We want our own airframe for the contractors who spray orchards and terraces where a tractor can't go. It's a six-rotor farm drone that folds, sold with motors, flight electronics, lights and forward obstacle sensing, but without battery or sprayer. One person drives it out in a pickup and sets it up with one hand tool. Folded, it has to fit in 900 by 900 mm and 580 mm high. Spread, it must stay within 2.1 m over the spinning blades. Keep it under 10.5 kg so that one person can lift it out.

It carries up to 16 kg of liquid, a 2 kg spray unit and our 4.8 kg, 44.4 V pack, all on one stiff base of 280 by 190 mm. The pack is good for 4.6 kW in a loaded hover. For gusts I want full thrust of at least 1.8 times the loaded weight. It should take 2 g landings on both skids with a full tank. It works in its own spray, so IP53. The spray unit has an M12 T-coded power plug (4 A at pack voltage) and an M12 A-coded 8-pole signal plug. The GNSS mast has an M8 4-pole plug.

We'll build 80 a year. Parts and shop time should stay under €6,000 per airframe, so watch the expensive materials. We have the usual small-series shop: milling, turning, routing, laser cutting, bending, welding and printing. Our regular suppliers do castings, extrusions, composite lay-up, plastic and rubber moulding, sheet forming, springs, plating, anodising and circuit boards.

The designer's answer:

## What the rotors and legs must carry

The load is 16 + 4.8 + 2 = 22.8 kg. I budget 8.1 kg for the airframe, but a first sum of the pieces comes nearer 9.3 kg, so I size for 32 kg, or 314 N. That is 52 N a rotor in hover. The 1.8 reserve asks for 94 N each, and I aim for 106 N. At the arm hinge, 494 mm from the rotor axis, this makes 106 × 0.494 = 52 N m. A 2 g landing puts 157 N on each of four legs.

## Propellers that fit the power and the span

Hover power falls as the propeller grows. With 20-inch propellers, the 4.6 kW I expect from 609 mm ones would become 4.6 × 609/508 = 5.5 kW, too much for the pack. So I take 609 mm, with the rotor axes 650 mm from the centre. Neighbouring tips then pass 41 mm apart, and the span is 2 × (650 + 304.5) = 1,909 mm.

The motors drive directly. At 180 rpm a volt, 44.4 V gives 7,990 rpm unloaded against the 5,800 needed at peak, so a gearbox would add only weight and seals. Hover takes about 1.5 N m of the rated 1.9. The 3 N m peak takes 3/0.053 = 57 A.

## Folding past the floor

A vertical hinge pin would swing each arm sideways. At 90 degrees the motor axis would still be √(156² + 494²) = 518 mm from the centre. That is 1,036 mm across a pair, outside the 900 mm limit.

A level pin folds the arm straight down, but the motor axis would end 18 mm below the floor and the lens screws 47 mm lower. Lifting the body by 65 mm makes the folded height 589 mm, over the limit.

I therefore skew the pin 34 degrees about the arm. The arms go down and to their left, winding round the legs. The motor axis stops at 490 − 508 × cos 34° = 69 mm above the floor. Folded height is 524 mm, to the hatch screws.

## Taking the play out of the hinge

A spring plunger alone would be quickest. Even in a close 5.1 mm hole its pin would have 0.14 mm of play only 16 mm from the hinge, which becomes 4.3 mm at the rotor. So the plunger is only a catch, and a captive M6 screw draws the spread arm up.

At 5 N m the screw pulls about 4 kN. It acts 36 mm from the pin and presses the tongue on a pad 28 mm from it, which loads the pin with 4 × 36/28 − 4 = 1.1 kN, the same way as lift does. I estimate no play down to 26 N m of downward moment, about seven times what the arm's weight asks. A 2 g landing asks twice. The 4.5 mm waist carries 4,000/15.9 = 252 MPa.

Fork and sleeve are milled and turned 6061, because reamed holes and pads must stay in line. The pin is hardened 420 stainless in acetal bushes.

## Flat plates and plain tubes for the price

A moulded shell body would need large tools for 80 sets a year. Two routed plates, 2.5 and 3 mm thick and 42 mm apart, are screwed to the six forks and closed by six small walls.

Carbon laminate would be several times stiffer. The cost limit sends me to phenolic laminate for plates, tray, arms, legs and skids. The arm tube is 30 × 2 mm. At the sleeve's mouth it sees 106 × 447/1,155 = 41 MPa, against roughly 100 MPa for the material. Fatigue and damp aren't in that sum, so a wet arm must be cycled before release. Stiffness is the price: at 7 GPa the rotor rises 106 × 447³/(3 × 7,000 × 17,300) = 26 mm at peak thrust, and half that in hover.

Dowels in notches at both ends of each tube set the rotor upright. The milled pod clamps the tube with four pinch screws.

## Motors and blades

I buy the wound stators, magnets and bearings, and turn the aluminium base and bell and the steel yoke. The lower, flanged bearing takes the lift. The upper one floats on a wave spring that pushes the same way, so neither loses its preload. Air enters through windows in the base and leaves through six slits in the bell, 6 × 18 × 2.5 = 270 mm².

The blades fold on vertical pivots and straighten by themselves. Each pulls about 0.04 × 0.117 × 607² = 1.7 kN at peak. The pivot sleeve is held in both hub and cap, so it works in double shear. At 480 blades of each hand a year, injection moulding in PA6-GF30 pays for its tools and costs less than laid-up blades. Hubs and caps are milled 7075.

## Legs and the load deck

Four 20 × 1.5 mm legs lean outward by 22 degrees to skids 548 mm apart. The tray ties them together 215 mm above the floor. In a 2 g landing a leg bends most at the tray: 157 × 81 mm over a section modulus of 375 mm³ gives 34 MPa.

The tray is 400 × 216 × 3 mm, with 317 mm clear between its clamps. The load's stiff base spans it and brings the weight in near the ends.

Brackets and tray clamps are milled aluminium. The skid tees are printed PA12, since their crossing bores would need a costly mould. The rubber feet are moulded.

## Wiring and spray

Power leads run inside the arms. The 17.5 mm way through each root passes an XT60 plug, so an arm is wired on the bench. A loose helix in the tube pays out the length that folding takes. One board feeds six controllers, each through its own 60 A fuse. A controller's current limit cannot stop a short in the lead ahead of it, at the hinge or in the tube. At peak thrust and an estimated 85% efficiency a feed takes 3 × 607/(0.85 × 44.4) = 48 A, which the fuse rides through. The pump has a 7 A fuse and its own T-coded socket, which the signal plug cannot enter.

Walls sit on sealant, the hatch on foam squeezed from 2 to 1.35 mm, and the leads pass glands. A breather drains the body and lets it follow the outside pressure. Pods and radio housing drain instead. Each controller is potted and lies on the pod's aluminium cover, which cools it.

## Assembly and service

Motors, pods, arms and balanced propellers are built on the bench. Forks, boards and leg brackets go on the bottom plate, then the arms are pinned in and plugged. Walls, top plate and hatch close the body. Legs, tray and skids follow, and propellers go on last.

Legs, tees and skids are clamped and bolted, and change from outside. A propeller comes off whole with four screws. To fold, the user lays back the blades, turns each draw screw nine turns, pulls the plunger and lowers the arm.

## Check against the brief

- Span within 2.1 m: met, 1,909 mm.
- Folded height within 580 mm: met, 524 mm.
- Folded footprint within 900 × 900 mm: about 815 × 735 mm by layout, to be tested on the first airframe.
- Mass under 10.5 kg: to be tested by weighing; 8.1 kg budget, 9.3 kg by the sum of pieces.
- Room for the 280 × 190 mm base: met, 317 × 216 mm.
- One hand tool: met, a 5 mm key.
- Flight electronics, lights and forward sensing: met but for the GNSS receiver and compass, which come on the separate mast; the radar hangs under the nose.
- Spray and mast plugs: met, M12 T-coded for 12 A, M12 A-coded 8-pole and M8 4-pole, all three sockets in the rear wall.
- 4.6 kW hover: missed while spraying, by my estimate. The rotors alone sit on the limit, with no margin, and the pump adds 4 × 44.4 = 178 W. The airframe must come down to its 8.1 kg budget, which brings the sum to about 4.5 kW, then be tested.
- Thrust of 1.8 times weight: estimated 6 × 106/314 = 2.0, to be tested on a stand. The pack must give 6 × 48 = 288 A for it, which the buyer has to confirm.
- 2 g landing with full tank: to be tested. The 34 MPa leaves out bolt holes, clamps and printed tees, still to be worked out.
- IP53: missed as drawn. The 2.5 mm drains of pods and radio housing let in the 1 mm wire that the 5 keeps out, so they need porous plugs like the body's. The arm tubes are open at the hinge and lead into the pods, so each needs a lead gland at its pod end. The motors are open too; I must ask the buyer whether sealed windings will do. Then to be tested.
- 80 a year: met in the choice of processes; only blades and feet need moulds.
- €6,000: not costed. Prices and shop hours must be summed before release. Phenolic laminate, routed flats, printed tees and moulded blades serve it.

The weak spots are my own trades. The soft arms may limit how sharply the autopilot can be tuned, so that is the first flight test, with stiffer tubes as the cure. A landing on one skid at least doubles the leg stress. A limp load in the middle of the tray would make it sag. The blade necks, which I estimate at 46 MPa at peak, need a spin test. The arm fuses must be able to break the pack's short-circuit current. I don't have that figure, so it has to be checked before release.

design.py (build123d, millimetres) builds the pieces and their assembly, and ends with product, the parts list, where each made piece names the folder of its shop programs. Its other words: bodies: what moves as one, the first standing still; joins: how the copies of a body hold; joints: a tree, each at 0 in the pose drawn; stops: copies that meet at the end of a range; cables: drawn only; order: each copy with the way it comes from, and how far; show: about six seconds of the product at work; carries: the load of its use; yearly: how many are made in a year; spec: the ratings, loads, sizes and flows of such a product; drives: what moves each axis; tools: tool points with their payload; balances: it walks, flies, swims or balances. Part 1 of 3:

FILE: design.py
import functools
import math

from build123d import *


# ---- Layout. An arm's x runs outward along its tube, its z is up.
ARMS = 6
MOTOR_R = 650
ARM_Z = 490
SENSE = (1, -1) * (ARMS // 2)  # anticlockwise and clockwise in turn, so that the torques cancel
PROP_ANGLES = (90, 92, 88, 88, 100, 80)

# ---- Threads and fits
PITCH = {2: 0.4, 3: 0.5, 4: 0.7, 5: 0.8, 6: 1}
CLEAR = {2: 2.4, 3: 3.4, 4: 4.5, 6: 6.6}
SINK_D = 6.8  # ISO 10642 M3 head
TAPPING_PILOT = 2.3  # for ST2.9
M3_WASHER, M4_WASHER, M6_WASHER = (3.2, 7, 0.5), (4.3, 9, 0.8), (6.4, 12, 1.6)  # ISO 7089
SLIP, BOND = 0.1, 0.05  # turned parts that slide together, and those set in retaining compound
TUBE_PLAY, INSERT_PLAY = 0.2, 0.25  # round a wrapped tube, and inside it
DOWEL_D, DOWEL_L, DOWEL_PRESS, DOWEL_PLAY = 2.5, 6, 0.02, 0.05  # ISO 2338
LEAD_IN = 0.5
SMALL_R, LARGE_R = 3.2, 5.2  # inside corners

# ---- Centre body
BODY_R, FACE_HALF, BODY_CORNER = 147, 34, 4
GAP, TOP_T, BOTTOM_T = 42, 2.5, 3
FLOOR, CEILING = ARM_Z - GAP / 2, ARM_Z + GAP / 2
BELLY, DECK = FLOOR - BOTTOM_T, CEILING + TOP_T
POST, POST_D = (140, 31), 10
FORK_SCREW = (138, 12)
WALL_R, WALL_L, WALL_T, WALL_PLAY = 134.5, 66, 2, 0.2
WALL_SCREW = (29, 13)
M12_SOCKET, M8_SOCKET, SOCKET_TAIL, PANEL_PLAY = (12, 18, 6), (8, 13, 4), 12, 0.2  # IEC 61076-2: thread, and nut across and high
PAYLOAD_HOLE, PUMP_HOLE, GNSS_HOLE = (12.5, -7), (-12.5, -7), (0, 12)  # along and up the rear wall
# A breather in the belly is the barometer's static port and the body's drain: thread, pitch and length; head across and high
BREATHER_AT, BREATHER, BREATHER_HEAD, BREATHER_NUT, BREATHER_BORE, BREATHER_PORT = (0, 108), (12, 1.5, 10), (17, 7), 5, 8, 2.5
BUTTON_D, BUTTON_Z, BEZEL = 8, 5.5, 12
HATCH, HATCH_T, HATCH_BEVEL = (86, 37, 35, 88), 6, 5.5  # an octagon by two of its corners
HATCH_SCREW, MAST_HOLE, MAST_D = (62, 41), (23, 56), 3.2
OPENING, OPENING_R = (66, 24, 24, 66), 6
HATCH_ROOM, GASKET_W, GASKET_T, GASKET_SEAT = 4.5, 5, 2, 1.35  # foam, squeezed by a third
NUT_D, NUT_SHANK, NUT_L, NUT_FLANGE, NUT_TAP = 7, 2.3, 14, (11, 1.2), 9

# ---- Arm root: x from the hinge. The pin is skewed about the arm, so that the arm folds down and to its left and stays clear
# of the floor. Tongue, cheeks and lock are sized along the pin (y) and across it (z)
HINGE_R, SKEW, FOLD = 156, 34, 90
PIN_Z, PIN_D, PIN_PLAY = 14, 6, 0.04
FORK_BACK, FORK_FACE, FORK_TIP, FORK_W, FORK_GAP = -24.5, -9, 6.5, 45, 35
FORK_SIDES, CHEEK_FOOT, CHEEK_TOPS, CHEEK_CHAMFER = (-27, 30.6), -20.5, (9, -3), 1
# The pin passes the lower cheek below the fork's underside. A heel roots the cheek there, in a notch of the bottom plate
HEEL_X, HEEL_Y, HEEL_W, HEEL_H, HEEL_R, HEEL_BLEND, HEEL_PLAY = -12, -9, 15, 6, 2, 1, 0.3
WINDOW_D, WINDOW_WALL, WING_T, WING_END, FORK_TAP, DECK_TAP = 18, 3, 4.5, 25, 9, 6.5
EAR_ROOM, EAR_SLOT, EAR_LEDGE = (-13, 11.5, 10.5), (9.5, FORK_GAP / 2, -5, 8.5), -14.5
POCKET_SIDE, POCKET_HALF, POCKET_FLOOR, POCKET_WEB = 33, 7, -14, 2.5  # two pockets lighten the fork from behind
PAD, CHIN = (-16, 11, 11.5, 16.5), (-2, 11.5, -32, -24)  # stops of the spread and of the folded arm
TONGUE_L, TONGUE_W, TONGUE_H, TONGUE_R, LUG_R = 12, 33.3, 40, 3, 7
EAR_R, EAR_Y = 21, 10.5  # the lock's pin rides on the ear from one hole to the other
PLUG_WAY = 17.5  # through tongue and inserts: an XT60 plug passes
SLEEVE_D, SLEEVE_END, SLEEVE_FLAT, FLAT_L = 34, 47, 16.75, 8
BUSH_D, BUSH_L, FLANGE_D, FLANGE_T = 8, 14, 11, 0.7
BUSH_PRESS, BUSH_BORE = 0.08, 6.1  # the bore closes to a running fit as the bush goes in
PIN_HEAD_D, PIN_HEAD_H, PIN_TAIL = 9, 2.5, 5
CLIP_GROOVE, CLIP_T, CLIP_D, CLIP_PLAY = 4, 0.7, 9, 0.3  # DIN 6799 size 4
LOCK_R, LOCK_D, LOCK_HOLE, LOCK_DEPTH, LOCK_STROKE = 16, 5, 5.1, 5.5, 5  # an indexing plunger
IDLE_HOLE = 5.4  # for the plunger of the spread arm: the draw screw lifts the tongue off it
LOCK_THREAD, LOCK_PITCH, LOCK_HEX, LOCK_BARREL, KNOB_D, KNOB_H = 8, 1, (10, 3), 7, 14, 12
CHEEK_T, LOCK_Z = (FORK_W - FORK_GAP) / 2, LOCK_R - PIN_Z
# A captive screw through the tongue's lug draws the spread arm up. It stands to the right of the tube and above it, 36 from the pin.
DRAW_AT, DRAW_D, DRAW_L = (-20, 13), 6, 25
DRAW_THREAD, DRAW_WAIST, DRAW_KEEP, DRAW_TURNS = 10, 4.5, 3, 9  # a short thread in the lug keeps the screw
DRAW_INSERT_D, DRAW_INSERT_PITCH, DRAW_INSERT_L, DRAW_TAP = 8, 1, 8, 9

# ---- Arm tube: x from the floor of its socket, where the insert's flange lies
TUBE_D, TUBE_WALL, ROOT_FLOOR, TUBE_GRIP, TUBE_SCREW = 30, 2, 5, 45, 15
INSERT_L, INSERT_FLANGE_D, INSERT_FLANGE_T, INSERT_ROOM = 20, 29.6, 1, (22, 8)
DOWEL_X, NOTCH_L = 4.5, 6.5  # a dowel in each socket and a notch in each end of the tube set the rotor upright

# ---- Motor pod: x from the motor axis
POD_D, POD_H = 72, 35
COLLAR_START = -POD_D / 2
COLLAR_END = COLLAR_START - TUBE_GRIP
TUBE_L = MOTOR_R + COLLAR_START - HINGE_R - ROOT_FLOOR - 2 * INSERT_FLANGE_T
COLLAR_W, COLLAR_TOP, COLLAR_SIDE, COLLAR_R, COLLAR_WAIST, COLLAR_EAR = 45, 15, 10, 4, 35, 21
SLIT_W, SLIT_L, COLLAR_BORE = 1.2, 41, TUBE_D + 0.15
PINCH_X, PINCH_Y, PINCH_SEAT, PINCH_BORE = (-75, -64), 19, 5.5, 6
NOSE_X, NOSE_W, NOSE_TOP, POD_EDGE = 40, 34, 6, 0.7
POD_WALL, POD_ROOF, ROOM_FLAT, SPOT_D = 1.6, 3, -32, 8
COVER_T, COVER_START, COVER_SCREW_R, COVER_BOSS, COVER_TAP = 1.5, -34.5, 32, 3.2, 7.5
DRAIN_D, DRAIN_R, DRAIN_ANGLE = 2.5, 32.5, 22  # one lies lowest when the arm is folded
POD_FOOT = -POD_H / 2 + COVER_T
PHASE_X, THRUST_HOLE, LAMP_WAY = 26, 18, 7
ESC, ESC_SCREW, ESC_LAMP = (44, 34, 15), (16, 11), (-10, 8)
TERMINALS, TERMINAL_X, BULLET, BULLET_PITCH = (10, 18, 6), 6, (4, 8, 5, 12), 5.5  # pin and sleeve, across and long
LENS, LENS_Z, LENS_R, LENS_SCREW = (32, 13, 5), -8.5, 2, 13
LAMP, LAMP_R, LAMP_ROOM = (20, 9, 1), 1.5, (18, 7.6, 3.5)
LAMP_SEAT, LAMP_SEAT_R, LAMP_PADS, LENS_TAP = (20.4, 9.4, 1.15), 1.6, 3.6, 4

# ---- Motor: z from the tube axis
MOTOR_D, BASE_Z, BASE_T = 70, POD_H / 2, 2.8
PILOT_D, PILOT_H, PILOT_PLAY, BOSS_D, MOTOR_PCD = 25, 1.5, 0.1, 39, 32  # the flange of the lower bearing is the pilot
VENT_IN, VENT_ANGLE = 19.9, 32
STATOR_Z, STATOR_D, STATOR_BORE, STATOR_H, SLOTS, COIL_OVER = 24.5, 62, 26, 18, 24, 3
BEARING_BORE, BEARING_D, BEARING_W, INNER_RING_D, OUTER_RING_D = 10, 22, 6, 13.8, 19  # 6900 and F6900
LOW_BEARING_Z, HIGH_BEARING_Z = BASE_Z - PILOT_H, 38.5
YOKE_Z, YOKE_H, YOKE_EDGE = 21, 24.5, 0.3
YOKE_BORE, SKIRT_BORE, SKIRT_EDGE = 66.9, 68.4, 0.2  # thick behind the magnets, where it carries their flux, and thin at its ends
MAGNET_BORE, POLES, MAGNET_GAP = 62.8, 28, 1.8
RIM_Z, RIM_H, BELL_TOP, BELL_FLAT = YOKE_Z + YOKE_H, 3.5, 52.5, 18
BELL_CEILING, SPIGOT_H, SPIGOT_BORE = 46.5, 2.8, 64.8
FANS, FAN_W, FAN_START, FAN_H = 6, 18, 18.5, 2.5
SHAFT_HEAD_D, SHAFT_HEAD_H, SHAFT_END, SHAFT_TAP = 13, 2, LOW_BEARING_Z + 0.6, 9
SHAFT_PRESS, SHAFT_PLAY, BEARING_PLAY = 0.03, 0.01, 0.03  # ground shaft in the reamed bell and the inner rings; outer rings in the base
THRUST_D, THRUST_T, WAVE_H = 13.5, 2.5, 2

# ---- Propeller: z from the top of the bell
PIVOT_X, HUB_W, HUB_D, HUB_T, HUB_SCREW = 22, 20, 36, 5, (6, 13)
BLOCK_L, BLOCK_W = 23.6, 17
GATE_ROOM = 0.8  # between the block and the end of a blade's root, where its gate was cut off
CAP_T, CAP_SINK, CAP_SINK_D = 4, 1.3, 8
ROOT_R, ROOT_L, ROOT_T, ROOT_DRAFT = 10, 11, 6.5, 1.5
PIVOT_D, PIVOT_PRESS, PIVOT_PLAY, PIVOT_HEAD, PIVOT_TAP, HUB_RECESS = 6, 0.03, 0.04, (8.5, 1.2), 7.2, 2.3
BLADE_BUSH_D, BLADE_WASHER, BLADE_PLAY = 8, (6.2, 19, 0.5), 0.3  # the nylon swells into the play, and the spring takes up the rest
BLADE_SPRING = (9, 12, 2)  # a wave spring at its fitted height, sunk in the hub
SPRING_SEAT = (BLADE_SPRING[1] + 0.4, BLADE_SPRING[2] - BLADE_PLAY)
HUB_GAP = BLADE_PLAY + 2 * BLADE_WASHER[2] + ROOT_T
BLADE_Z = HUB_T + HUB_GAP - BLADE_WASHER[2] - ROOT_T / 2
CAMBER, TRAILING_T = 0.05, 0.8
# span from the pivot; leading edge y, z; trailing edge y, z; thickness; 1 for a round neck to 0 for an aerofoil
BLADE = [(7, 9.6, 0, -9.6, 0, 6.2, 1), (14, 10, 0.3, -10.5, -0.6, 6.3, 1), (22, 12, 1.2, -14, -2.6, 6, 0.7),
         (32, 17, 2.6, -22, -6.4, 5.4, 0.35), (43, 20, 3.6, -29, -10, 4.8, 0.1), (56, 21, 4, -32, -12, 4.4, 0),
         (72, 20.5, 3.8, -31, -11, 4.2, 0), (95, 19, 3.2, -28, -8.6, 3.9, 0), (125, 17.3, 2.5, -24.5, -6.2, 3.5, 0),
         (160, 15.4, 1.9, -21, -4.5, 3.1, 0), (195, 13.5, 1.5, -17.5, -3.4, 2.7, 0), (225, 12, 1.2, -14.5, -2.6, 2.4, 0),
         (250, 10.7, 1, -12, -2, 2.1, 0), (267, 9.6, 0.9, -10.4, -1.6, 1.9, 0), (277, 7.8, 0.7, -9.4, -1.4, 1.7, 0),
         (282.5, 4, 0.3, -8.8, -1.2, 1.5, 0)]
BLADE_SWING = 91

# ---- Landing gear. A leg's z runs up its tube from the skid's axis, its x points outward.
SKID_X, SKID_L, LEG_Y, LEAN = 274, 406, 60, 22
LEG_D, LEG_WALL = 20, 1.5
FOOT_D, FOOT_L, FOOT_DOME, FOOT_DOME_D, FOOT_GRIP, FOOT_SEAT = 28, 22, 5, 21, 0.8, 20
SKID_Z = FOOT_D / 2
TEE_D, TEE_L, TEE_H, TEE_PLAY, TEE_SCREW, TEE_BOLT, TEE_PAD = 26, 46, 40, 0.3, 18, 29, 10
LEG_START, LEG_L = 12, 456
TEE_EAR_Z, TEE_EAR_D, TEE_EAR_W, TEE_SLIT = 16.5, 8, 10, 1.6
TEE_SLEEVE_L, TEE_SQUEEZE = 24, 0.5  # the cross bolt draws the slit tee in by so much before it meets its sleeve
CRUSH_BORE, CRUSH_D = 4.3, 7  # a sleeve through socket and leg takes the cross bolt's pull
BRACKET_AT = (BELLY - SKID_Z) / math.cos(math.radians(LEAN))
BRACKET_IN, BRACKET_OUT, BRACKET_W, BRACKET_R, BRACKET_H = 16, 26, 28, 4, 21
SOCKET_D, SOCKET_END, BRACKET_BOLT, BRACKET_LUG_H = 25, 70, 34, 11
SAW_D, SAW_END = 50, 53  # the socket's slit runs out in the saw's round
BRACKET_SCREW_X, BRACKET_SCREW_Y, BRACKET_TAP, BRACKET_CORE = (-10, 18), 10, 8.5, 17
TRAY_Z, TRAY_L, TRAY_W, TRAY_T, TRAY_R, NOTCH_D = 215, 400, 216, 3, 8, 24
CLAMP_AT = (TRAY_Z - SKID_Z) / math.cos(math.radians(LEAN))
CLAMP_H, CLAMP_LUG, CLAMP_WING, WING_H = 30, (22, 5), (-28, 11), 22
CLAMP_PINCH_X, CLAMP_PINCH_Z, CLAMP_SEAT = 17, (6, 21), 4
CLAMP_SCREW, CLAMP_TAP = (-21, 5.5), 9
TRAY_SLOT, STRAP_X, STRAP_Y, STRAP, STRAP_CUT = (54, 6), (-134, 0, 134), (30, 52, 74), (11, 13), 3.2
TIE_X, TIE_SLOT, TRAY_HOLE_D = (134, 152), (10, 7), 3.2
EDGE_Y, EDGE_SLOT = 92, (6, TRAY_HOLE_D)
TRAY_HOLES = {EDGE_Y: (34, 53, 86, 103), 77: (34, 103), 20: (34, 103), 9: (103,), -20: (34, 53, 86, 103), -EDGE_Y: (34, 53, 86, 151)}

# ---- Under the nose
HOUSING, HOUSING_Y, HOUSING_WALL, HOUSING_R = (67, 44, 30), -108, 2, 3
NOSE_SCREW, NOSE_BOSS, GUARD_BOSS, RADIO, RADAR_SINK = 23, 9, 7, (34, 24, 10), 4
RIM_W, RIM_T, RIM_LAND, RIM_GASKET_W, RIM_PLAY = 6, 3, 1.2, 3.2, 0.3  # a foam gasket lies in the housing's rim
RADIO_RIB, RADIO_RIB_X, WEEP, WEEP_Y = (6, 3), 11, (2.5, 6), 15  # the receiver stands above a drained floor
RADAR, RADAR_R, GUARD_PLAY = (58, 43, 26), 3, 0.5
GUARD_W, GUARD_T, GUARD_TOP, GUARD_HOOK = 34, 3, 5, 8
GUARD_SCREW, GUARD_RIBS, RIB, GUARD_PAD = (12.5, 10), (16, 21.5, 27), 3, 37
PLUG_D, PLUG_L, PLUG_AT, TIE_W, TIE_T, TIE_AT = 20, 20, 70, 2.5, 1, 56.5
CONTACT_D, CONTACT_L = 7, 12

# ---- Electronics between the plates
BOARD_R, BOARD_CORNER, BOARD_T, BOARD_SCREW_R, SPACER_H = 54, 8, 1.6, 50, 5
BOARD_Z = FLOOR + SPACER_H
BOARD_TOP = BOARD_Z + BOARD_T
XT60_R, XT60_PITCH, XT60, XT60_NOSE, XT60_PLUG_L, PLUG_GRIP = 46, 7.2, (15.6, 8.2), (13.2, 5.8, 7.4), 16, 0.04
BATTERY_PAD, BATTERY_LEAD = (9, -16), 6
BOARD_HOLE, BATTERY_HOLE, XT60_PIN = 3.2, 4.4, 2.7
FEED_PLUGS, FEED_PLUG = ((0, -36), (-8, 36)), (7.4, 5.8, 10)
SENSE_AT, SENSE_PLUG = (8, 36), (10, 4.5, 8)
PAYLOAD_AT, PAYLOAD_PLUG = (9.4, 44.5), (7.9, 7, 16)
PAYLOAD_PITCH, PAYLOAD_PIN = 3.96, 1.7
ARM_FUSE_R, ARM_FUSE = 29, (6, 12, 6)  # between the battery's pads and each arm's socket
PILLAR_H, DAMPER_D, DAMPER_H, DAMPER_STUD = 10, 10, 11, 5
CARRIER, CARRIER_R, CARRIER_WINDOW = (98, 60, 1.5), 6, (34, 24)
CARRIER_Z = BOARD_TOP + PILLAR_H + DAMPER_H
PILOT, PILOT_SCREW, CASE_TAP, PORT_H, PORT_PITCH = (60, 44, 17), (25, 17), 5, 8.5, 8.8
SIGNAL_PLUG, SIGNAL_DEPTH = (6, 3.4, 7), 3.5
CONVERTER, CONVERTER_Y, CONVERTER_SCREW, CONVERTER_PORT = (36, 22, 12), (-78, 82), 13, (5.5, 5)
# bore, panel hole, flange, panel thickness, lip. Each is slit, and goes round its leads once their plug is through.
BIG_GROMMET, SMALL_GROMMET = (BATTERY_LEAD, 9, 12, BOTTOM_T, 1.5), (0, 8, 10, BOTTOM_T, 1.5)
PHASE_GROMMET, HINGE_GLAND = (0, 10, 12, POD_ROOF, 1.5), (0, WINDOW_D, 20, WINDOW_WALL, 1)
CHAFE_BORE, CHAFE_GRIP, CHAFE_FLANGE, ROOT_CHAFE_L, POD_CHAFE_L = 16.2, 0.3, 20, 32, 25
ARM_LEADS = ((2.6, -2, 4), (-2.6, -2, 4), (0, 3, 2.5))  # y, z and diameter: plus, minus and signal
PHASE_D, PHASE_R, NOSE_LEAD = 3.5, 2.5, 3.5
PHASE_GRIP, LEAD_GRIP, GLAND_GRIP = 0.5, 0.7, 1.2  # on the diameter: the hole squeezes the slit shut
LEAD_HOLES = ((-70, -96), (70, -96), (0, -99))

UP, DOWN = (Align.CENTER, Align.CENTER, Align.MIN), (Align.CENTER, Align.CENTER, Align.MAX)
X, Y, Z = (1, 0, 0), (0, 1, 0), (0, 0, 1)
BACK_X, BACK_Y, BACK_Z = (-1, 0, 0), (0, -1, 0), (0, 0, -1)


# ================================================================ shared features

def polar(r, angle):
    return r * math.cos(math.radians(angle)), r * math.sin(math.radians(angle))


def turned(point, angle):
    (x, y), (c, s) = point, polar(1, angle)
    return x * c - y * s, x * s + y * c


def corners(x, y):
    return [(x, y), (-x, y), (-x, -y), (x, -y)]


def bolt_circle(d):
    return [polar(d / 2, 45 + 90 * k) for k in range(4)]


def round_body(x, y):
    """A point and its mirror image about the arm, at every arm."""
    return [turned((x, side * y), 60 * k) for k in range(ARMS) for side in (-1, 1)]


def octagon(a, b, c, d):
    return [(a, -b), (a, b), (c, d), (-c, d), (-a, b), (-a, -b), (-c, -d), (c, -d)]


def facing(point, way):
    return Location(Plane(origin=point, z_dir=way))


def drilled(d, depth):
    Cylinder(d / 2, depth, align=DOWN, mode=Mode.SUBTRACT)


def tapped(size, depth):
    """A blind thread, with its core hole three pitches deeper."""
    drilled(size, depth)
    drilled(size - PITCH[size], depth + 3 * PITCH[size])


def blended(shape, radius):
    """The outline with its inside corners rounded."""
    wide = shape.face().outer_wire().offset_2d(radius, kind=Kind.INTERSECTION)
    return Face(wide.offset_2d(-radius, kind=Kind.ARC))


def lathe_shape(profile):
    """A solid of revolution about z from (radius, z) points."""
    with BuildPart() as part:
        with BuildSketch(Plane.XZ):
            with BuildLine():
                Polyline(*profile, close=True)
            make_face()
        revolve(axis=Axis.Z)
    return part.part


def ring_profile(bore, d, z0, z1, inside=0.0, outside=0.0):
    """A ring's section, with chamfers on its bore and its outside."""
    r, R = bore / 2, d / 2
    points = [(r, z0 + inside), (r + inside, z0), (R - outside, z0), (R, z0 + outside),
              (R, z1 - outside), (R - outside, z1), (r + inside, z1), (r, z1 - inside)]
    return list(dict.fromkeys(points))


POSTS, FORK_SCREWS = round_body(*POST), round_body(*FORK_SCREW)
BOARD_SCREWS = [polar(BOARD_SCREW_R, 30 + 60 * k) for k in range(ARMS)]
PILLARS = corners(*BOARD_SCREWS[0])
BATTERY_PADS = [(side * BATTERY_PAD[0], BATTERY_PAD[1]) for side in (-1, 1)]
NOSE_HOLES = [(side * NOSE_SCREW, 0) for side in (-1, 1)]
NOSE_NUTS = [(x, HOUSING_Y) for x, _ in NOSE_HOLES]
PHASES = [polar(PHASE_R, 120 * k) for k in range(3)]
CONVERTER_SCREWS = [(side * CONVERTER_SCREW, y) for y in CONVERTER_Y for side in (-1, 1)]
COVER_SCREWS = bolt_circle(2 * COVER_SCREW_R)
PINCH_SCREWS = [(x, side * PINCH_Y) for x in PINCH_X for side in (-1, 1)]
TUBE_SCREW_WAYS, CLOCKING_WAYS = [Y, Z, BACK_Y, BACK_Z], [BACK_Z, Z]
HUB_SCREWS = corners(*HUB_SCREW)
LEVEL = Rot(0, LEAN, 0)  # in a leg's frame: the floor's directions


def leg_x(z):
    return SKID_X - (z - SKID_Z) * math.tan(math.radians(LEAN))


BRACKET_HOLES = [(x, side * BRACKET_SCREW_Y) for x in BRACKET_SCREW_X for side in (-1, 1)]
BRACKET_SCREWS = [p for x, y in BRACKET_HOLES for p in corners(leg_x(BELLY) + x, LEG_Y + y)]
CLAMP_HOLES = [(CLAMP_SCREW[0], side * CLAMP_SCREW[1]) for side in (-1, 1)]
TRAY_SCREWS = [p for x, y in CLAMP_HOLES for p in corners(leg_x(TRAY_Z) + x, LEG_Y + y)]


# ================================================================ centre body

def body_outline():
    with BuildSketch() as outline:
        Polygon(*round_body(BODY_R, FACE_HALF), align=None)
        fillet(outline.vertices(), BODY_CORNER)
    return outline.sketch


def opening_outline(grow=0.0):
    with BuildSketch() as outline:
        Polygon(*octagon(*OPENING), align=None)
        fillet(outline.vertices(), OPENING_R)
        if grow:
            offset(amount=grow)
    return outline.sketch


def make_top_plate():
    with BuildPart() as plate:
        extrude(body_outline(), TOP_T)
        extrude(opening_outline(), TOP_T, mode=Mode.SUBTRACT)
        with Locations((0, 0, TOP_T)):
            with Locations(*POSTS):
                drilled(CLEAR[4], TOP_T)
            with Locations(*FORK_SCREWS):
                CounterSinkHole(CLEAR[3] / 2, SINK_D / 2, counter_sink_angle=90)
            with Locations(*corners(*HATCH_SCREW)):
                drilled(NUT_D, TOP_T)
    return plate.part


BOTTOM_HOLES = {CLEAR[3]: FORK_SCREWS + BOARD_SCREWS + CONVERTER_SCREWS,
                CLEAR[4]: POSTS + BRACKET_SCREWS, NUT_D: NOSE_NUTS,
                SMALL_GROMMET[1]: list(LEAD_HOLES), BIG_GROMMET[1]: BATTERY_PADS, BREATHER[0] + PANEL_PLAY: [BREATHER_AT]}


def heel_outline(grow=0.0):
    """A fork's heel and the cheek in front of it, seen from below."""
    with BuildSketch() as outline:
        with Locations((HEEL_X - grow, HEEL_Y)):
            RectangleRounded(FORK_TIP + HEEL_R - HEEL_X + 2 * grow, HEEL_W + 2 * grow, HEEL_R + grow, align=(Align.MIN, Align.CENTER))
    return outline.sketch


def bottom_outline():
    with BuildSketch() as outline:
        add(body_outline())
        with PolarLocations(HINGE_R, ARMS):
            add(heel_outline(HEEL_BLEND + HEEL_PLAY), mode=Mode.SUBTRACT)
    return outline.sketch


def make_bottom_plate():
    with BuildPart() as plate:
        with BuildSketch():
            add(bottom_outline())
            for d, places in BOTTOM_HOLES.items():
                with Locations(*places):
                    Circle(d / 2, mode=Mode.SUBTRACT)
        extrude(amount=BOTTOM_T)
    return plate.part


NUT_R = (NUT_D - SLIP) / 2
NUT_OUTSIDE = [(NUT_R - 0.3, NUT_SHANK), (NUT_R, NUT_SHANK - 0.3), (NUT_R, 0), (NUT_FLANGE[0] / 2, 0), (NUT_FLANGE[0] / 2, -NUT_FLANGE[1])]
NUT_TAIL = [(NUT_R, NUT_SHANK - NUT_L), (NUT_R, -NUT_FLANGE[1]), (NUT_FLANGE[0] / 2, -NUT_FLANGE[1])]


def make_plate_nut():
    """Bonded into a plate from inside. Its end is closed, so that no water follows the screw."""
    with BuildPart() as nut:
        add(lathe_shape([(0, NUT_SHANK), *NUT_OUTSIDE, *NUT_TAIL[1::-1], (0, NUT_SHANK - NUT_L)]))
        with Locations((0, 0, NUT_SHANK)):
            tapped(4, NUT_TAP)
    return nut.part


MAST_HOLES = [(side * MAST_HOLE[0], MAST_HOLE[1]) for side in (-1, 1)]


def make_hatch():
    with BuildPart() as hatch:
        with BuildSketch():
            Polygon(*octagon(*HATCH), align=None)
        extrude(amount=HATCH_T)
        chamfer(hatch.edges().group_by(Axis.Z)[-1], HATCH_BEVEL)
        extrude(opening_outline(GASKET_W + 0.6), GASKET_SEAT, mode=Mode.SUBTRACT)
        extrude(opening_outline(), HATCH_ROOM, mode=Mode.SUBTRACT)
        with Locations((0, 0, HATCH_T)):
            with Locations(*corners(*HATCH_SCREW)):
                drilled(CLEAR[4], HATCH_T)
            with Locations(*MAST_HOLES):
                drilled(MAST_D, HATCH_T)
    return hatch.part


def make_hatch_gasket():
    with BuildPart() as gasket:
        extrude(opening_outline(GASKET_W), GASKET_T)
        extrude(opening_outline(), GASKET_T, mode=Mode.SUBTRACT)
    return gasket.part


WALL_HOLES = [(side * WALL_SCREW[0], WALL_SCREW[1]) for side in (-1, 1)]


def make_side_wall():
    with BuildPart() as wall:
        with BuildSketch():
            RectangleRounded(WALL_L, GAP - WALL_PLAY, 1)
            with Locations(*WALL_HOLES):
                Circle(CLEAR[3] / 2, mode=Mode.SUBTRACT)
        extrude(amount=WALL_T)
    return wall.part


def make_front_wall():
    with BuildPart() as wall:
        add(make_side_wall())
        with Locations((0, BUTTON_Z, WALL_T)):
            drilled(BUTTON_D + 0.2, WALL_T)
    return wall.part


SOCKET_HOLES = {M12_SOCKET[0] + PANEL_PLAY: [PAYLOAD_HOLE, PUMP_HOLE], M8_SOCKET[0] + PANEL_PLAY: [GNSS_HOLE]}


def make_rear_wall():
    with BuildPart() as wall:
        add(make_side_wall())
        for d, places in SOCKET_HOLES.items():
            with Locations(*[(x, y, WALL_T) for x, y in places]):
                drilled(d, WALL_T)
    return wall.part


def make_carrier():
    with BuildPart() as carrier:
        with BuildSketch():
            RectangleRounded(*CARRIER[:2], CARRIER_R)
            RectangleRounded(*CARRIER_WINDOW, CARRIER_R, mode=Mode.SUBTRACT)
            with Locations(*PILLARS, *corners(*PILOT_SCREW)):
                Circle(CLEAR[3] / 2, mode=Mode.SUBTRACT)
        extrude(amount=CARRIER[2])
    return carrier.part


def make_power_board():
    with BuildPart() as board:
        with BuildSketch() as outline:
            RegularPolygon(BOARD_R, ARMS, major_radius=False, rotation=30)
            fillet(outline.vertices(), BOARD_CORNER)
            with Locations(*BOARD_SCREWS):
                Circle(BOARD_HOLE / 2, mode=Mode.SUBTRACT)
            with Locations(*BATTERY_PADS):
                Circle(BATTERY_HOLE / 2, mode=Mode.SUBTRACT)
            with Locations(*round_body(XT60_R, XT60_PITCH / 2)):
                Circle(XT60_PIN / 2, mode=Mode.SUBTRACT)
            with Locations(PAYLOAD_AT), GridLocations(PAYLOAD_PITCH, 0, 2, 1):
                Circle(PAYLOAD_PIN / 2, mode=Mode.SUBTRACT)
        extrude(amount=BOARD_T)
    return board.part


# ================================================================ arm root

def on_wall(out, along):
    """A point of the wall beside an arm, in the root's coordinates."""
    x, y = turned((out, -along), 30)
    return x - HINGE_R, y


FORK_POSTS = [(POST[0] - HINGE_R, side * POST[1]) for side in (-1, 1)]
FORK_TAPS = [(FORK_SCREW[0] - HINGE_R, side * FORK_SCREW[1]) for side in (-1, 1)]
WING_X, WING_Y = on_wall(WALL_R, WALL_SCREW[0])
WING_TAPS = [((WING_X, side * WING_Y, WALL_SCREW[1]), (*polar(1, 30 * side), 0)) for side in (-1, 1)]


ROLL = Rot(SKEW, 0, 0)  # from the arm's directions to the hinge's


def patch(y0, y1, z0, z1, skew=0):
    """A rectangle across the arm."""
    with BuildSketch(Plane.YZ) as outline:
        Polygon(*[turned(corner, skew) for corner in ((y0, z0), (y1, z0), (y1, z1), (y0, z1))], align=None)
    return outline.sketch


def fork_outline():
    post_along = -turned(POST, -30)[1]
    heel = (WALL_R - WING_T - (HINGE_R + FORK_BACK) * math.cos(math.radians(30))) / math.sin(math.radians(30))
    wing = [FORK_POSTS[1], on_wall(WALL_R, post_along), on_wall(WALL_R, WING_END), on_wall(WALL_R - WING_T, WING_END), (FORK_BACK, heel)]
    post_x, (right, left) = FORK_POSTS[1][0], FORK_SIDES
    with BuildSketch() as outline:
        Polygon((FORK_TIP, left), (post_x, left), *wing, *[(x, -y) for x, y in reversed(wing)], (post_x, right), (FORK_TIP, right), align=None)
        with Locations(*FORK_POSTS):
            Circle(POST_D / 2)
    return blended(outline.sketch, LARGE_R)


CHEEKS = [(FORK_GAP / 2, FORK_W / 2, CHEEK_FOOT, CHEEK_TOPS[0]), (-FORK_W / 2, -FORK_GAP / 2, CHEEK_FOOT, CHEEK_TOPS[1])]
PAD_X, CHIN_X = -TONGUE_L / 2, PIN_Z - SLEEVE_D / 2
EAR_FLOOR, OVERHANG_X = FORK_BACK + WINDOW_WALL, FORK_FACE + 0.5


def fork_islands():
    """What stands on the fork's face, and the x of its top."""
    return [*[(patch(*cheek, SKEW), FORK_TIP) for cheek in CHEEKS], (patch(*CHIN, SKEW), CHIN_X), (patch(*PAD, SKEW), PAD_X)]


def ear_room():
    """The ear swings in it, and the leads cross it."""
    side, half, top = EAR_ROOM
    with BuildSketch(Plane.YZ) as room:
        with Locations(turned((0, top), SKEW)):
            Rectangle(FORK_GAP, 2 * GAP, rotation=SKEW, align=(Align.CENTER, Align.MAX))
        with Locations((side, 0)):
            Rectangle(2 * GAP, 2 * half, align=(Align.MIN, Align.CENTER), mode=Mode.INTERSECT)
        fillet(room.vertices(), LARGE_R)
    return room.sketch


def ear_slot():
    y0, y1, z0, z1 = EAR_SLOT
    with BuildSketch(Plane.YZ) as slot:
        with Locations(turned(((y0 + y1) / 2, (z0 + z1) / 2), SKEW)):
            RectangleRounded(y1 - y0, z1 - z0, SMALL_R, rotation=SKEW)
    return slot.sketch


def fork_pockets():
    """One to each side of the ear's room."""
    with BuildSketch(Plane.YZ) as pockets:
        Rectangle(2 * POCKET_SIDE, 2 * POCKET_HALF)
        with Locations(turned((FORK_GAP / 2 + POCKET_WEB, 0), SKEW)):
            Rectangle(GAP, 2 * GAP, rotation=SKEW, align=(Align.MIN, Align.CENTER), mode=Mode.INTERSECT)
        with Locations((-POCKET_SIDE, 0)):
            Rectangle(POCKET_SIDE + EAR_ROOM[0] - POCKET_WEB, 2 * POCKET_HALF, align=(Align.MIN, Align.CENTER))
    return [Face(pocket.outer_wire().offset_2d(-SMALL_R).offset_2d(SMALL_R)) for pocket in pockets.sketch.faces()]


def make_root_fork():
    with BuildPart() as fork:
        extrude(fork_outline(), GAP / 2, both=True)
        extrude(Pos(0, 0, -GAP / 2) * heel_outline(), HEEL_H, dir=BACK_Z)
        split(bisect_by=Plane.YZ.offset(FORK_FACE), keep=Keep.BOTTOM)
        underside = fork.edges().filter_by_position(Axis.Z, -GAP / 2 - SLIP, -GAP / 2 + SLIP)
        round_heel = underside.filter_by_position(Axis.X, HEEL_X - SLIP, FORK_FACE - SLIP).filter_by_position(Axis.Y, HEEL_Y - HEEL_W, HEEL_Y + HEEL_W)
        fillet(round_heel, HEEL_BLEND)
        for outline, top in fork_islands():
            extrude(Pos(FORK_FACE, 0, 0) * outline, top - FORK_FACE, dir=X)
        chamfer(fork.edges().group_by(Axis.X)[-1], CHEEK_CHAMFER)
        with Locations((OVERHANG_X, 0, -GAP / 2), (OVERHANG_X, -GAP, -GAP / 2 - HEEL_H)):  # behind the chin, and under the heel
            Box(GAP, GAP, GAP, align=(Align.MAX, Align.MIN, Align.MAX), mode=Mode.SUBTRACT)
        for room, floor in ((ear_room(), EAR_FLOOR), (ear_slot(), EAR_LEDGE)):
            extrude(Pos(floor, 0, 0) * room, FORK_FACE - floor, dir=X, mode=Mode.SUBTRACT)
        for pocket in fork_pockets():
            extrude(Pos(POCKET_FLOOR, 0, 0) * pocket, GAP / 2, dir=BACK_X, mode=Mode.SUBTRACT)
        with Locations(facing((EAR_FLOOR, 0, 0), X)):
            drilled(WINDOW_D, WINDOW_WALL)
        with Locations(facing((FORK_FACE, *DRAW_AT), X)):  # blind, so that no water follows the draw screw
            drilled(DRAW_INSERT_D, DRAW_TAP)
            drilled(DRAW_INSERT_D - DRAW_INSERT_PITCH, DRAW_TAP + 3 * DRAW_INSERT_PITCH)
        with Locations(ROLL * facing((0, FORK_W / 2, -PIN_Z), Y)):
            drilled(PIN_D, FORK_W)
        with Locations(ROLL * facing((0, FORK_W / 2, LOCK_Z), Y)):
            drilled(LOCK_THREAD, CHEEK_T)
        for side in (-1, 1):
            with Locations(*[facing((x, y, side * GAP / 2), (0, 0, side)) for x, y in FORK_POSTS]):
                tapped(4, FORK_TAP)
            with Locations(*[facing((x, y, side * GAP / 2), (0, 0, side)) for x, y in FORK_TAPS]):
                tapped(3, DECK_TAP)
        with Locations(*[facing(*tap) for tap in WING_TAPS]):
            drilled(3, WING_T)
    return fork.part


# The sleeve is drawn in the hinge's directions.
SLEEVE_SCREW_X, SLEEVE_WAYS = ROOT_FLOOR + TUBE_SCREW, [Vector(way).rotate(Axis.X, -SKEW) for way in TUBE_SCREW_WAYS]
SLEEVE_OUTSIDE = [(SLEEVE_D / 2 - LEAD_IN, SLEEVE_END), (SLEEVE_D / 2, SLEEVE_END - LEAD_IN), (SLEEVE_D / 2, TONGUE_L / 2)]
SLEEVE_BORE = [((TUBE_D + TUBE_PLAY) / 2 + LEAD_IN, SLEEVE_END), ((TUBE_D + TUBE_PLAY) / 2, SLEEVE_END - LEAD_IN),
               ((TUBE_D + TUBE_PLAY) / 2, ROOT_FLOOR), (PLUG_WAY / 2, ROOT_FLOOR)]
SPREAD_HOLE, FOLDED_HOLE = [(x, TONGUE_W / 2, z - PIN_Z) for x, z in (polar(LOCK_R, 90 + angle) for angle in (0, FOLD))]
SLEEVE_DOWEL = Vector(ROOT_FLOOR + DOWEL_X, 0, 0) + SLEEVE_WAYS[-1] * SLEEVE_D / 2
LUG_HOLE = (-TONGUE_L / 2, *turned(DRAW_AT, -SKEW))


def tongue_outline():
    """Its top lies level, under the deck, and runs out into the draw screw's lug."""
    with BuildSketch(Plane.YZ) as outline:
        with Locations((0, -TONGUE_H / 2)):
            Rectangle(TONGUE_W, 2 * TONGUE_H, align=(Align.CENTER, Align.MIN))
        with Locations(turned((0, TONGUE_H / 2), -SKEW)):
            Rectangle(2 * TONGUE_H, 2 * TONGUE_H, rotation=-SKEW, align=(Align.CENTER, Align.MAX), mode=Mode.INTERSECT)
        fillet(outline.vertices().sort_by(Axis.Y)[:-1], TONGUE_R)
        fillet(outline.vertices().sort_by(Axis.Y)[-1], LUG_R)
    return outline.sketch


def ear_outline():
    """Ear, tongue and barrel, as seen along the pin."""
    with BuildSketch() as outline:
        with Locations((0, -PIN_Z)):
            Circle(EAR_R)
        Rectangle(4 * EAR_R, TONGUE_H + 2, mode=Mode.INTERSECT)
        with Locations((-TONGUE_L / 2, -TONGUE_H / 2 - 1)):
            Rectangle(SLEEVE_END + TONGUE_L, TONGUE_H + 2 * LUG_R, align=(Align.MIN, Align.MIN))
    return Plane.XZ * blended(outline.sketch, SMALL_R)


def make_root_sleeve():
    with BuildPart() as sleeve:
        extrude(Pos(-EAR_R, 0, 0) * tongue_outline(), EAR_R + TONGUE_L / 2, dir=X)
        with Locations((-TONGUE_L / 2, EAR_Y, 0)):
            Box(EAR_R, TONGUE_H, 2 * TONGUE_H, align=(Align.MAX, Align.MAX, Align.CENTER), mode=Mode.SUBTRACT)
        extrude(ear_outline(), TONGUE_W, both=True, mode=Mode.INTERSECT)
        add(lathe_shape([(0, SLEEVE_END), *SLEEVE_OUTSIDE, (0, TONGUE_L / 2)]), rotation=(0, 90, 0))
        way = [(PLUG_WAY / 2, -TONGUE_L / 2), (0, -TONGUE_L / 2)]
        add(lathe_shape([(0, SLEEVE_END), *SLEEVE_BORE, *way]), rotation=(0, 90, 0), mode=Mode.SUBTRACT)
        for way in SLEEVE_WAYS:
            with Locations(Plane(Vector(SLEEVE_SCREW_X, 0, 0) + way * SLEEVE_FLAT, x_dir=X, z_dir=way)):
                Box(FLAT_L, SLEEVE_D / 2, 1, align=UP, mode=Mode.SUBTRACT)  # a flat under the screw's head
                drilled(CLEAR[4], SLEEVE_D / 4)
        with Locations(facing(SLEEVE_DOWEL, SLEEVE_WAYS[-1])):
            drilled(DOWEL_D - DOWEL_PRESS, DOWEL_L)
        for at, d, depth in (((0, TONGUE_W / 2, -PIN_Z), BUSH_D, TONGUE_W), (SPREAD_HOLE, IDLE_HOLE, LOCK_DEPTH), (FOLDED_HOLE, LOCK_HOLE, TONGUE_W)):
            with Locations(facing(at, Y)):
                drilled(d, depth)
        with Locations(facing(LUG_HOLE, BACK_X)):
            drilled(CLEAR[DRAW_D], TONGUE_L - DRAW_KEEP)
            drilled(DRAW_D, TONGUE_L)
    return sleeve.part


BUSH_OUTSIDE = [((BUSH_D + BUSH_PRESS) / 2 - 0.3, BUSH_L), ((BUSH_D + BUSH_PRESS) / 2, BUSH_L - 0.8), ((BUSH_D + BUSH_PRESS) / 2, 0),
                (FLANGE_D / 2, 0), (FLANGE_D / 2, -FLANGE_T)]


def make_hinge_bush():
    return lathe_shape([(BUSH_BORE / 2, BUSH_L), *BUSH_OUTSIDE, (BUSH_BORE / 2, -FLANGE_T)])


PIN_R, PIN_L = (PIN_D - PIN_PLAY) / 2, FORK_W + PIN_TAIL
GROOVE_Z, GROOVE_W = FORK_W + CLIP_PLAY, CLIP_T + 0.05
PIN_OUTSIDE = [(PIN_R - LEAD_IN, PIN_L), (PIN_R, PIN_L - LEAD_IN), (PIN_R, 0), (PIN_HEAD_D / 2 - 0.3, 0),
               (PIN_HEAD_D / 2, -0.3), (PIN_HEAD_D / 2, -PIN_HEAD_H)]


def make_hinge_pin():
    with BuildPart() as pin:
        add(lathe_shape([(0, PIN_L), *PIN_OUTSIDE, (0, -PIN_HEAD_H)]))
        add(lathe_shape(ring_profile(CLIP_GROOVE, PIN_HEAD_D, GROOVE_Z, GROOVE_Z + GROOVE_W)), mode=Mode.SUBTRACT)
    return pin.part


# ================================================================ arm

TUBE_HOLE_X, NOTCH_W = TUBE_SCREW - INSERT_FLANGE_T, DOWEL_D + DOWEL_PLAY
ARM_TUBE_HOLES = [*[(TUBE_HOLE_X, way) for way in TUBE_SCREW_WAYS], *[(TUBE_L - TUBE_HOLE_X, way) for way in CLOCKING_WAYS]]


def tube_notch(x):
    """A slot about the end of the tube at x."""
    with BuildSketch() as notch:
        with Locations((x, 0)):
            SlotOverall(2 * (NOTCH_L - INSERT_FLANGE_T), NOTCH_W)
    return notch.sketch


def make_arm_tube():
    with BuildPart() as tube:
        with BuildSketch(Plane.YZ):
            Circle(TUBE_D / 2)
            Circle(TUBE_D / 2 - TUBE_WALL, mode=Mode.SUBTRACT)
        extrude(amount=TUBE_L)
        for x in (0, TUBE_L):
            extrude(tube_notch(x), TUBE_D, dir=BACK_Z, mode=Mode.SUBTRACT)
        with Locations(*[facing(Vector(x, 0, 0) + Vector(way) * TUBE_D / 2, way) for x, way in ARM_TUBE_HOLES]):
            drilled(CLEAR[4], TUBE_D / 4)
    return tube.part


INSERT_D = TUBE_D - 2 * TUBE_WALL - INSERT_PLAY
INSERT_OUTSIDE = [(INSERT_D / 2 - LEAD_IN, INSERT_L), (INSERT_D / 2, INSERT_L - LEAD_IN), (INSERT_D / 2, INSERT_FLANGE_T),
                  (INSERT_FLANGE_D / 2, INSERT_FLANGE_T), (INSERT_FLANGE_D / 2, 0)]
INSERT_BORE = [(INSERT_ROOM[0] / 2, 0), (INSERT_ROOM[0] / 2, INSERT_ROOM[1]), (PLUG_WAY / 2, INSERT_ROOM[1] + 3),
               (PLUG_WAY / 2, INSERT_L - LEAD_IN), (PLUG_WAY / 2 + LEAD_IN, INSERT_L)]


def make_tube_insert():
    """Carries the cross screws' threads. It stops on its flange, and its notch lies on the tube's."""
    with BuildPart() as insert:
        add(lathe_shape([*INSERT_OUTSIDE, *INSERT_BORE]), rotation=(0, 90, 0))
        Box(NOTCH_L, NOTCH_W, TUBE_D, align=(Align.MIN, Align.CENTER, Align.MAX), mode=Mode.SUBTRACT)
        with Locations(*[facing(Vector(TUBE_SCREW, 0, 0) + Vector(way) * INSERT_D / 2, way) for way in TUBE_SCREW_WAYS]):
            drilled(4, INSERT_D / 4)
    return insert.part


def pod_outline(nose=True, start=COLLAR_END):
    """The collar has an ear at each side for its pinch screws."""
    ear_end, step = COLLAR_END + COLLAR_EAR, (COLLAR_W - COLLAR_WAIST) / 2
    half = [(0, COLLAR_WAIST / 2), (ear_end + step, COLLAR_WAIST / 2), (ear_end, COLLAR_W / 2), (COLLAR_END - 1, COLLAR_W / 2)]
    with BuildSketch() as outline:
        Circle(POD_D / 2)
        Polygon(*half, *[(x, -y) for x, y in reversed(half)], align=None)
        if nose:
            with Locations((NOSE_X / 2, 0)):
                RectangleRounded(NOSE_X, NOSE_W, 1)
    with BuildSketch() as trimmed:
        add(blended(outline.sketch, LARGE_R))
        split(bisect_by=Plane.YZ.offset(start))
    return trimmed.sketch

def pod_room():
    with BuildSketch() as room:
        Circle(POD_D / 2 - POD_WALL)
        with Locations(*COVER_SCREWS):
            Circle(COVER_BOSS, mode=Mode.SUBTRACT)
        split(bisect_by=Plane.YZ.offset(ROOM_FLAT))
    return Face(room.sketch.face().outer_wire().offset_2d(-LARGE_R).offset_2d(LARGE_R))


def collar_outline():
    with BuildSketch() as outline:
        Polygon(*octagon(COLLAR_W / 2, COLLAR_SIDE / 2, COLLAR_TOP / 2, POD_H / 2), align=None)
        fillet(outline.vertices(), COLLAR_R)
    return outline.sketch


def make_motor_pod():
    with BuildPart() as facets:
        with BuildSketch(Plane.YZ.offset(COLLAR_START)):
            add(collar_outline())
        extrude(amount=-TUBE_GRIP)
        chamfer(facets.edges().group_by(Axis.X)[0], POD_EDGE)
        with Locations((COLLAR_START, 0, 0)):
            Box(2 * POD_D, 2 * POD_D, POD_D, align=(Align.MIN, Align.CENTER, Align.CENTER))
    with BuildPart() as pod:
        extrude(Pos(0, 0, -POD_H / 2) * pod_outline(), POD_H / 2 + NOSE_TOP, dir=(0, 0, 1))
        extrude(Pos(0, 0, NOSE_TOP) * pod_outline(nose=False), POD_H / 2 - NOSE_TOP, dir=(0, 0, 1))
        chamfer(pod.edges().group_by(Axis.Z)[-1], POD_EDGE)
        add(facets.part, mode=Mode.INTERSECT)
        with Locations((COVER_START, 0, POD_FOOT)):  # seat of the cover
            Box(2 * POD_D, 2 * POD_D, COVER_T, align=(Align.MIN, Align.CENTER, Align.MAX), mode=Mode.SUBTRACT)
        extrude(Pos(0, 0, POD_H / 2 - POD_ROOF) * pod_room(), POD_H, dir=(0, 0, -1), mode=Mode.SUBTRACT)
        with Locations(facing((COLLAR_END, 0, 0), (-1, 0, 0))):
            drilled(COLLAR_BORE, TUBE_GRIP)
            drilled(PLUG_WAY, -COLLAR_END)
            Cone(COLLAR_BORE / 2, COLLAR_BORE / 2 + LEAD_IN, LEAD_IN, align=DOWN, mode=Mode.SUBTRACT)
        with Locations((COLLAR_END, 0, 0)):
            Box(2 * SLIT_L, 2 * COLLAR_W, SLIT_W, mode=Mode.SUBTRACT)
        with Locations(*PINCH_SCREWS):
            with Locations((0, 0, POD_H / 2)):
                drilled(PINCH_BORE, POD_H / 2 - PINCH_SEAT)
                drilled(CLEAR[3], POD_H / 2)
                drilled(3, POD_H)
        with Locations(*[facing(Vector(COLLAR_START - TUBE_SCREW, 0, 0) + Vector(way) * POD_H / 2, way) for way in CLOCKING_WAYS]):
            drilled(SPOT_D, POD_H / 2 - SLEEVE_FLAT)
            drilled(CLEAR[4], POD_H / 4)
        with Locations(facing((COLLAR_START - DOWEL_X, 0, -POD_H / 2), BACK_Z)):
            drilled(DOWEL_D - DOWEL_PRESS, DOWEL_L)
        with Locations((0, 0, POD_H / 2)):
            drilled(PILOT_D + PILOT_PLAY, PILOT_H + PILOT_PLAY)
            drilled(THRUST_HOLE, POD_ROOF)
            with Locations(*bolt_circle(MOTOR_PCD)):
                drilled(CLEAR[4], POD_ROOF)
            with Locations((PHASE_X, 0)):
                drilled(PHASE_GROMMET[1], POD_ROOF)
        with Locations(*[facing((x, y, POD_FOOT), (0, 0, -1)) for x, y in COVER_SCREWS]):
            tapped(3, COVER_TAP)
        with Locations(facing((NOSE_X, 0, LENS_Z), (1, 0, 0))):
            drilled(LAMP_WAY, NOSE_X / 2)
        with Locations(*[facing((NOSE_X, side * LENS_SCREW, LENS_Z), (1, 0, 0)) for side in (-1, 1)]):
            tapped(2, LENS_TAP)
    return pod.part


def make_pod_cover():
    """Closes the pod and cools the speed controller."""
    with BuildPart() as cover:
        with BuildSketch():
            add(pod_outline(start=COVER_START + 0.3))
            with Locations(*COVER_SCREWS, *corners(*ESC_SCREW)):
                Circle(CLEAR[3] / 2, mode=Mode.SUBTRACT)
            with Locations(*[polar(DRAIN_R, side * DRAIN_ANGLE) for side in (-1, 1)]):
                Circle(DRAIN_D / 2, mode=Mode.SUBTRACT)
        extrude(amount=COVER_T, dir=(0, 0, 1))
    return cover.part


LENS_HOLES = [(side * LENS_SCREW, 0) for side in (-1, 1)]


def make_lens():
    with BuildPart() as lens:
        with BuildSketch():
            RectangleRounded(*LENS[:2], LENS_R)
            with Locations(*LENS_HOLES):
                Circle(CLEAR[2] / 2, mode=Mode.SUBTRACT)
        extrude(amount=LENS[2])
        with BuildSketch():
            RectangleRounded(*LAMP_SEAT[:2], LAMP_SEAT_R)
        extrude(amount=LAMP_SEAT[2], mode=Mode.SUBTRACT)
        with BuildSketch():
            RectangleRounded(*LAMP_ROOM[:2], LAMP_SEAT_R)
        extrude(amount=LAMP_ROOM[2], mode=Mode.SUBTRACT)
    return lens.part


def make_lamp_board():
    with BuildPart() as board:
        with BuildSketch():
            RectangleRounded(*LAMP[:2], LAMP_R)
        extrude(amount=LAMP[2])
    return board.part


# ================================================================ motor

TUBE_TOP = HIGH_BEARING_Z + BEARING_W
STATOR_SEAT, SEAT_R = STATOR_BORE - BOND, (BEARING_D + BEARING_PLAY) / 2
BASE_OUTSIDE = [(STATOR_SEAT / 2 - LEAD_IN, TUBE_TOP), (STATOR_SEAT / 2, TUBE_TOP - LEAD_IN), (STATOR_SEAT / 2, STATOR_Z),
                (BOSS_D / 2, STATOR_Z), (BOSS_D / 2, BASE_Z + BASE_T), (MOTOR_D / 2 - LEAD_IN, BASE_Z + BASE_T),
                (MOTOR_D / 2, BASE_Z + BASE_T - LEAD_IN)]
BASE_FOOT = [(MOTOR_D / 2 - 0.3, BASE_Z), (MOTOR_D / 2, BASE_Z + 0.3)]
BASE_BORE = [(SEAT_R + 0.3, BASE_Z), (SEAT_R, BASE_Z + 0.3), (SEAT_R, TUBE_TOP - 0.3), (SEAT_R + 0.3, TUBE_TOP)]


def vent_outline():
    """Open through the rim: cooling air comes in between pod and yoke, and rain runs out."""
    with BuildSketch() as vent:
        Circle(MOTOR_D / 2 + 2 * SMALL_R)
        Circle(VENT_IN, mode=Mode.SUBTRACT)
        Polygon((0, 0), polar(MOTOR_D, -VENT_ANGLE), polar(MOTOR_D, VENT_ANGLE), align=None, mode=Mode.INTERSECT)
        fillet(vent.vertices(), SMALL_R)
    return vent.sketch


def make_motor_base():
    with BuildPart() as base:
        add(lathe_shape([*BASE_OUTSIDE, *reversed(BASE_FOOT), *BASE_BORE]))
        with BuildSketch(Plane.XY.offset(BASE_Z)):
            with PolarLocations(0, 4):
                add(vent_outline())
        extrude(amount=BASE_T, mode=Mode.SUBTRACT)
        with Locations(*[(x, y, STATOR_Z) for x, y in bolt_circle(MOTOR_PCD)]):
            drilled(4, STATOR_Z - BASE_Z)
    return base.part


SPACER_L = HIGH_BEARING_Z - LOW_BEARING_Z - BEARING_W
SPACER_D, RING_BORE = BEARING_D - SLIP, BEARING_BORE + SLIP
DISTANCE_L = BELL_CEILING - HIGH_BEARING_Z - BEARING_W


def make_outer_spacer():
    """With the wave spring it pushes the floating upper ring up, as the lift does: neither bearing loses its preload."""
    return lathe_shape(ring_profile(OUTER_RING_D, SPACER_D, 0, SPACER_L - WAVE_H))


def make_inner_spacer():
    return lathe_shape(ring_profile(RING_BORE, THRUST_D, 0, SPACER_L))


def make_distance_ring():
    return lathe_shape(ring_profile(RING_BORE, THRUST_D, 0, DISTANCE_L))


SPIGOT_R, SPIGOT_Z = (SKIRT_BORE - BOND) / 2, RIM_Z - SPIGOT_H
BELL_CROWN = [(BELL_FLAT, BELL_TOP), (MOTOR_D / 2 - LEAD_IN, RIM_Z + RIM_H + LEAD_IN), (MOTOR_D / 2, RIM_Z + RIM_H)]
BELL_SPIGOT = [(SPIGOT_R - 0.3, SPIGOT_Z), (SPIGOT_R, SPIGOT_Z + 0.6), (SPIGOT_R, RIM_Z), (MOTOR_D / 2, RIM_Z)]
BELL_INSIDE = [(SPIGOT_BORE / 2, SPIGOT_Z), (SPIGOT_BORE / 2, BELL_CEILING), (BEARING_BORE / 2, BELL_CEILING)]


def fan_outline():
    with BuildSketch() as fan:
        with Locations((FAN_START, 0)):
            RectangleRounded(MOTOR_D / 2 - FAN_START + 2 * SMALL_R, FAN_W, SMALL_R, align=(Align.MIN, Align.CENTER))
    return fan.sketch


def make_bell():
    with BuildPart() as bell:
        mouth = [(BEARING_BORE / 2, BELL_TOP - LEAD_IN), (BEARING_BORE / 2 + LEAD_IN, BELL_TOP)]
        add(lathe_shape([*BELL_CROWN, *reversed(BELL_SPIGOT), *BELL_INSIDE, *mouth]))
        with BuildSketch(Plane.XY.offset(SPIGOT_Z)):  # channels that pump cooling air out through the rim
            with PolarLocations(0, FANS):
                add(fan_outline())
        extrude(amount=SPIGOT_H + FAN_H, mode=Mode.SUBTRACT)
        with Locations(*[(x, y, BELL_TOP) for x, y in HUB_SCREWS]):
            drilled(3, BELL_TOP - BELL_CEILING)
    return bell.part


SKIRT_H = (YOKE_H - STATOR_H) / 2
LOW_SKIRT = [(SKIRT_BORE / 2 + SKIRT_EDGE, 0), (SKIRT_BORE / 2, SKIRT_EDGE), (SKIRT_BORE / 2, SKIRT_H),
             (YOKE_BORE / 2 + YOKE_EDGE, SKIRT_H), (YOKE_BORE / 2, SKIRT_H + YOKE_EDGE)]
HIGH_SKIRT = [(r, YOKE_H - z) for r, z in LOW_SKIRT]
YOKE_OUTSIDE = [(MOTOR_D / 2 - YOKE_EDGE, YOKE_H), (MOTOR_D / 2, YOKE_H - YOKE_EDGE), (MOTOR_D / 2, YOKE_EDGE), (MOTOR_D / 2 - YOKE_EDGE, 0)]


def make_yoke():
    """Its ends are alike: either skirt takes the bell's spigot."""
    return lathe_shape([*YOKE_OUTSIDE, *LOW_SKIRT, *reversed(HIGH_SKIRT)])


SHAFT_R = (BEARING_BORE - SHAFT_PLAY) / 2
SHAFT_OUTSIDE = [(SHAFT_R - LEAD_IN, SHAFT_END), (SHAFT_R, SHAFT_END + LEAD_IN), (SHAFT_R, BELL_CEILING - LEAD_IN),
                 ((BEARING_BORE + SHAFT_PRESS) / 2, BELL_CEILING), ((BEARING_BORE + SHAFT_PRESS) / 2, BELL_TOP),
                 ((SHAFT_HEAD_D - SLIP) / 2, BELL_TOP), ((SHAFT_HEAD_D - SLIP) / 2, BELL_TOP + SHAFT_HEAD_H)]


def make_shaft():
    with BuildPart() as shaft:
        add(lathe_shape([(0, SHAFT_END), *SHAFT_OUTSIDE, (0, BELL_TOP + SHAFT_HEAD_H)]))
        with Locations(facing((0, 0, SHAFT_END), (0, 0, -1))):
            tapped(4, SHAFT_TAP)
    return shaft.part


def make_thrust_collar():
    return lathe_shape(ring_profile(CLEAR[4], THRUST_D, 0, THRUST_T))


# ================================================================ propeller

PIVOTS = [(side * PIVOT_X, 0) for side in (1, -1)]


def hub_outline():
    with BuildSketch() as outline:
        SlotCenterToCenter(2 * PIVOT_X, HUB_W)
        Circle(HUB_D / 2)
    return blended(outline.sketch, LARGE_R)


def block_outline():
    """Its ends are hollowed for the blades' gates, and its corners stop the blades."""
    with BuildSketch() as outline:
        Rectangle(BLOCK_L, BLOCK_W)
        with Locations(*PIVOTS):
            Circle(ROOT_R + GATE_ROOM, mode=Mode.SUBTRACT)
    return outline.sketch


def make_hub():
    """Its screws stand beside the cap, so that the propeller comes off whole."""
    with BuildPart() as hub:
        extrude(hub_outline(), HUB_T, dir=(0, 0, 1))
        extrude(block_outline(), HUB_T + HUB_GAP, dir=Z)  # carries the cap
        with Locations((0, 0, HUB_T + HUB_GAP)):
            drilled(4, HUB_T + HUB_GAP)
        with Locations((0, 0, HUB_T)):
            with Locations(*HUB_SCREWS):
                drilled(CLEAR[3], HUB_T)
            with Locations(*PIVOTS):
                drilled(*SPRING_SEAT)
                drilled(PIVOT_D, HUB_T)
        with Locations(Plane.XY.reverse()):
            drilled(SHAFT_HEAD_D, HUB_RECESS)
            with Locations(*PIVOTS):
                drilled(PIVOT_SEAT_D, PIVOT_HEAD[1])
    return hub.part


def make_hub_cap():
    with BuildPart() as cap:
        with BuildSketch():
            SlotCenterToCenter(2 * PIVOT_X, HUB_W)
        extrude(amount=CAP_T)
        chamfer(cap.edges().group_by(Axis.Z)[-1], LEAD_IN)
        with Locations((0, 0, CAP_T)):
            with Locations((0, 0), *PIVOTS):
                drilled(CAP_SINK_D, CAP_SINK)
            drilled(CLEAR[4], CAP_T)
            with Locations(*PIVOTS):
                drilled(PIVOT_D, CAP_T)
    return cap.part


CAP_SEAT, PIVOT_SEAT_D = HUB_T + HUB_GAP + CAP_T - CAP_SINK, PIVOT_HEAD[0] + 0.5
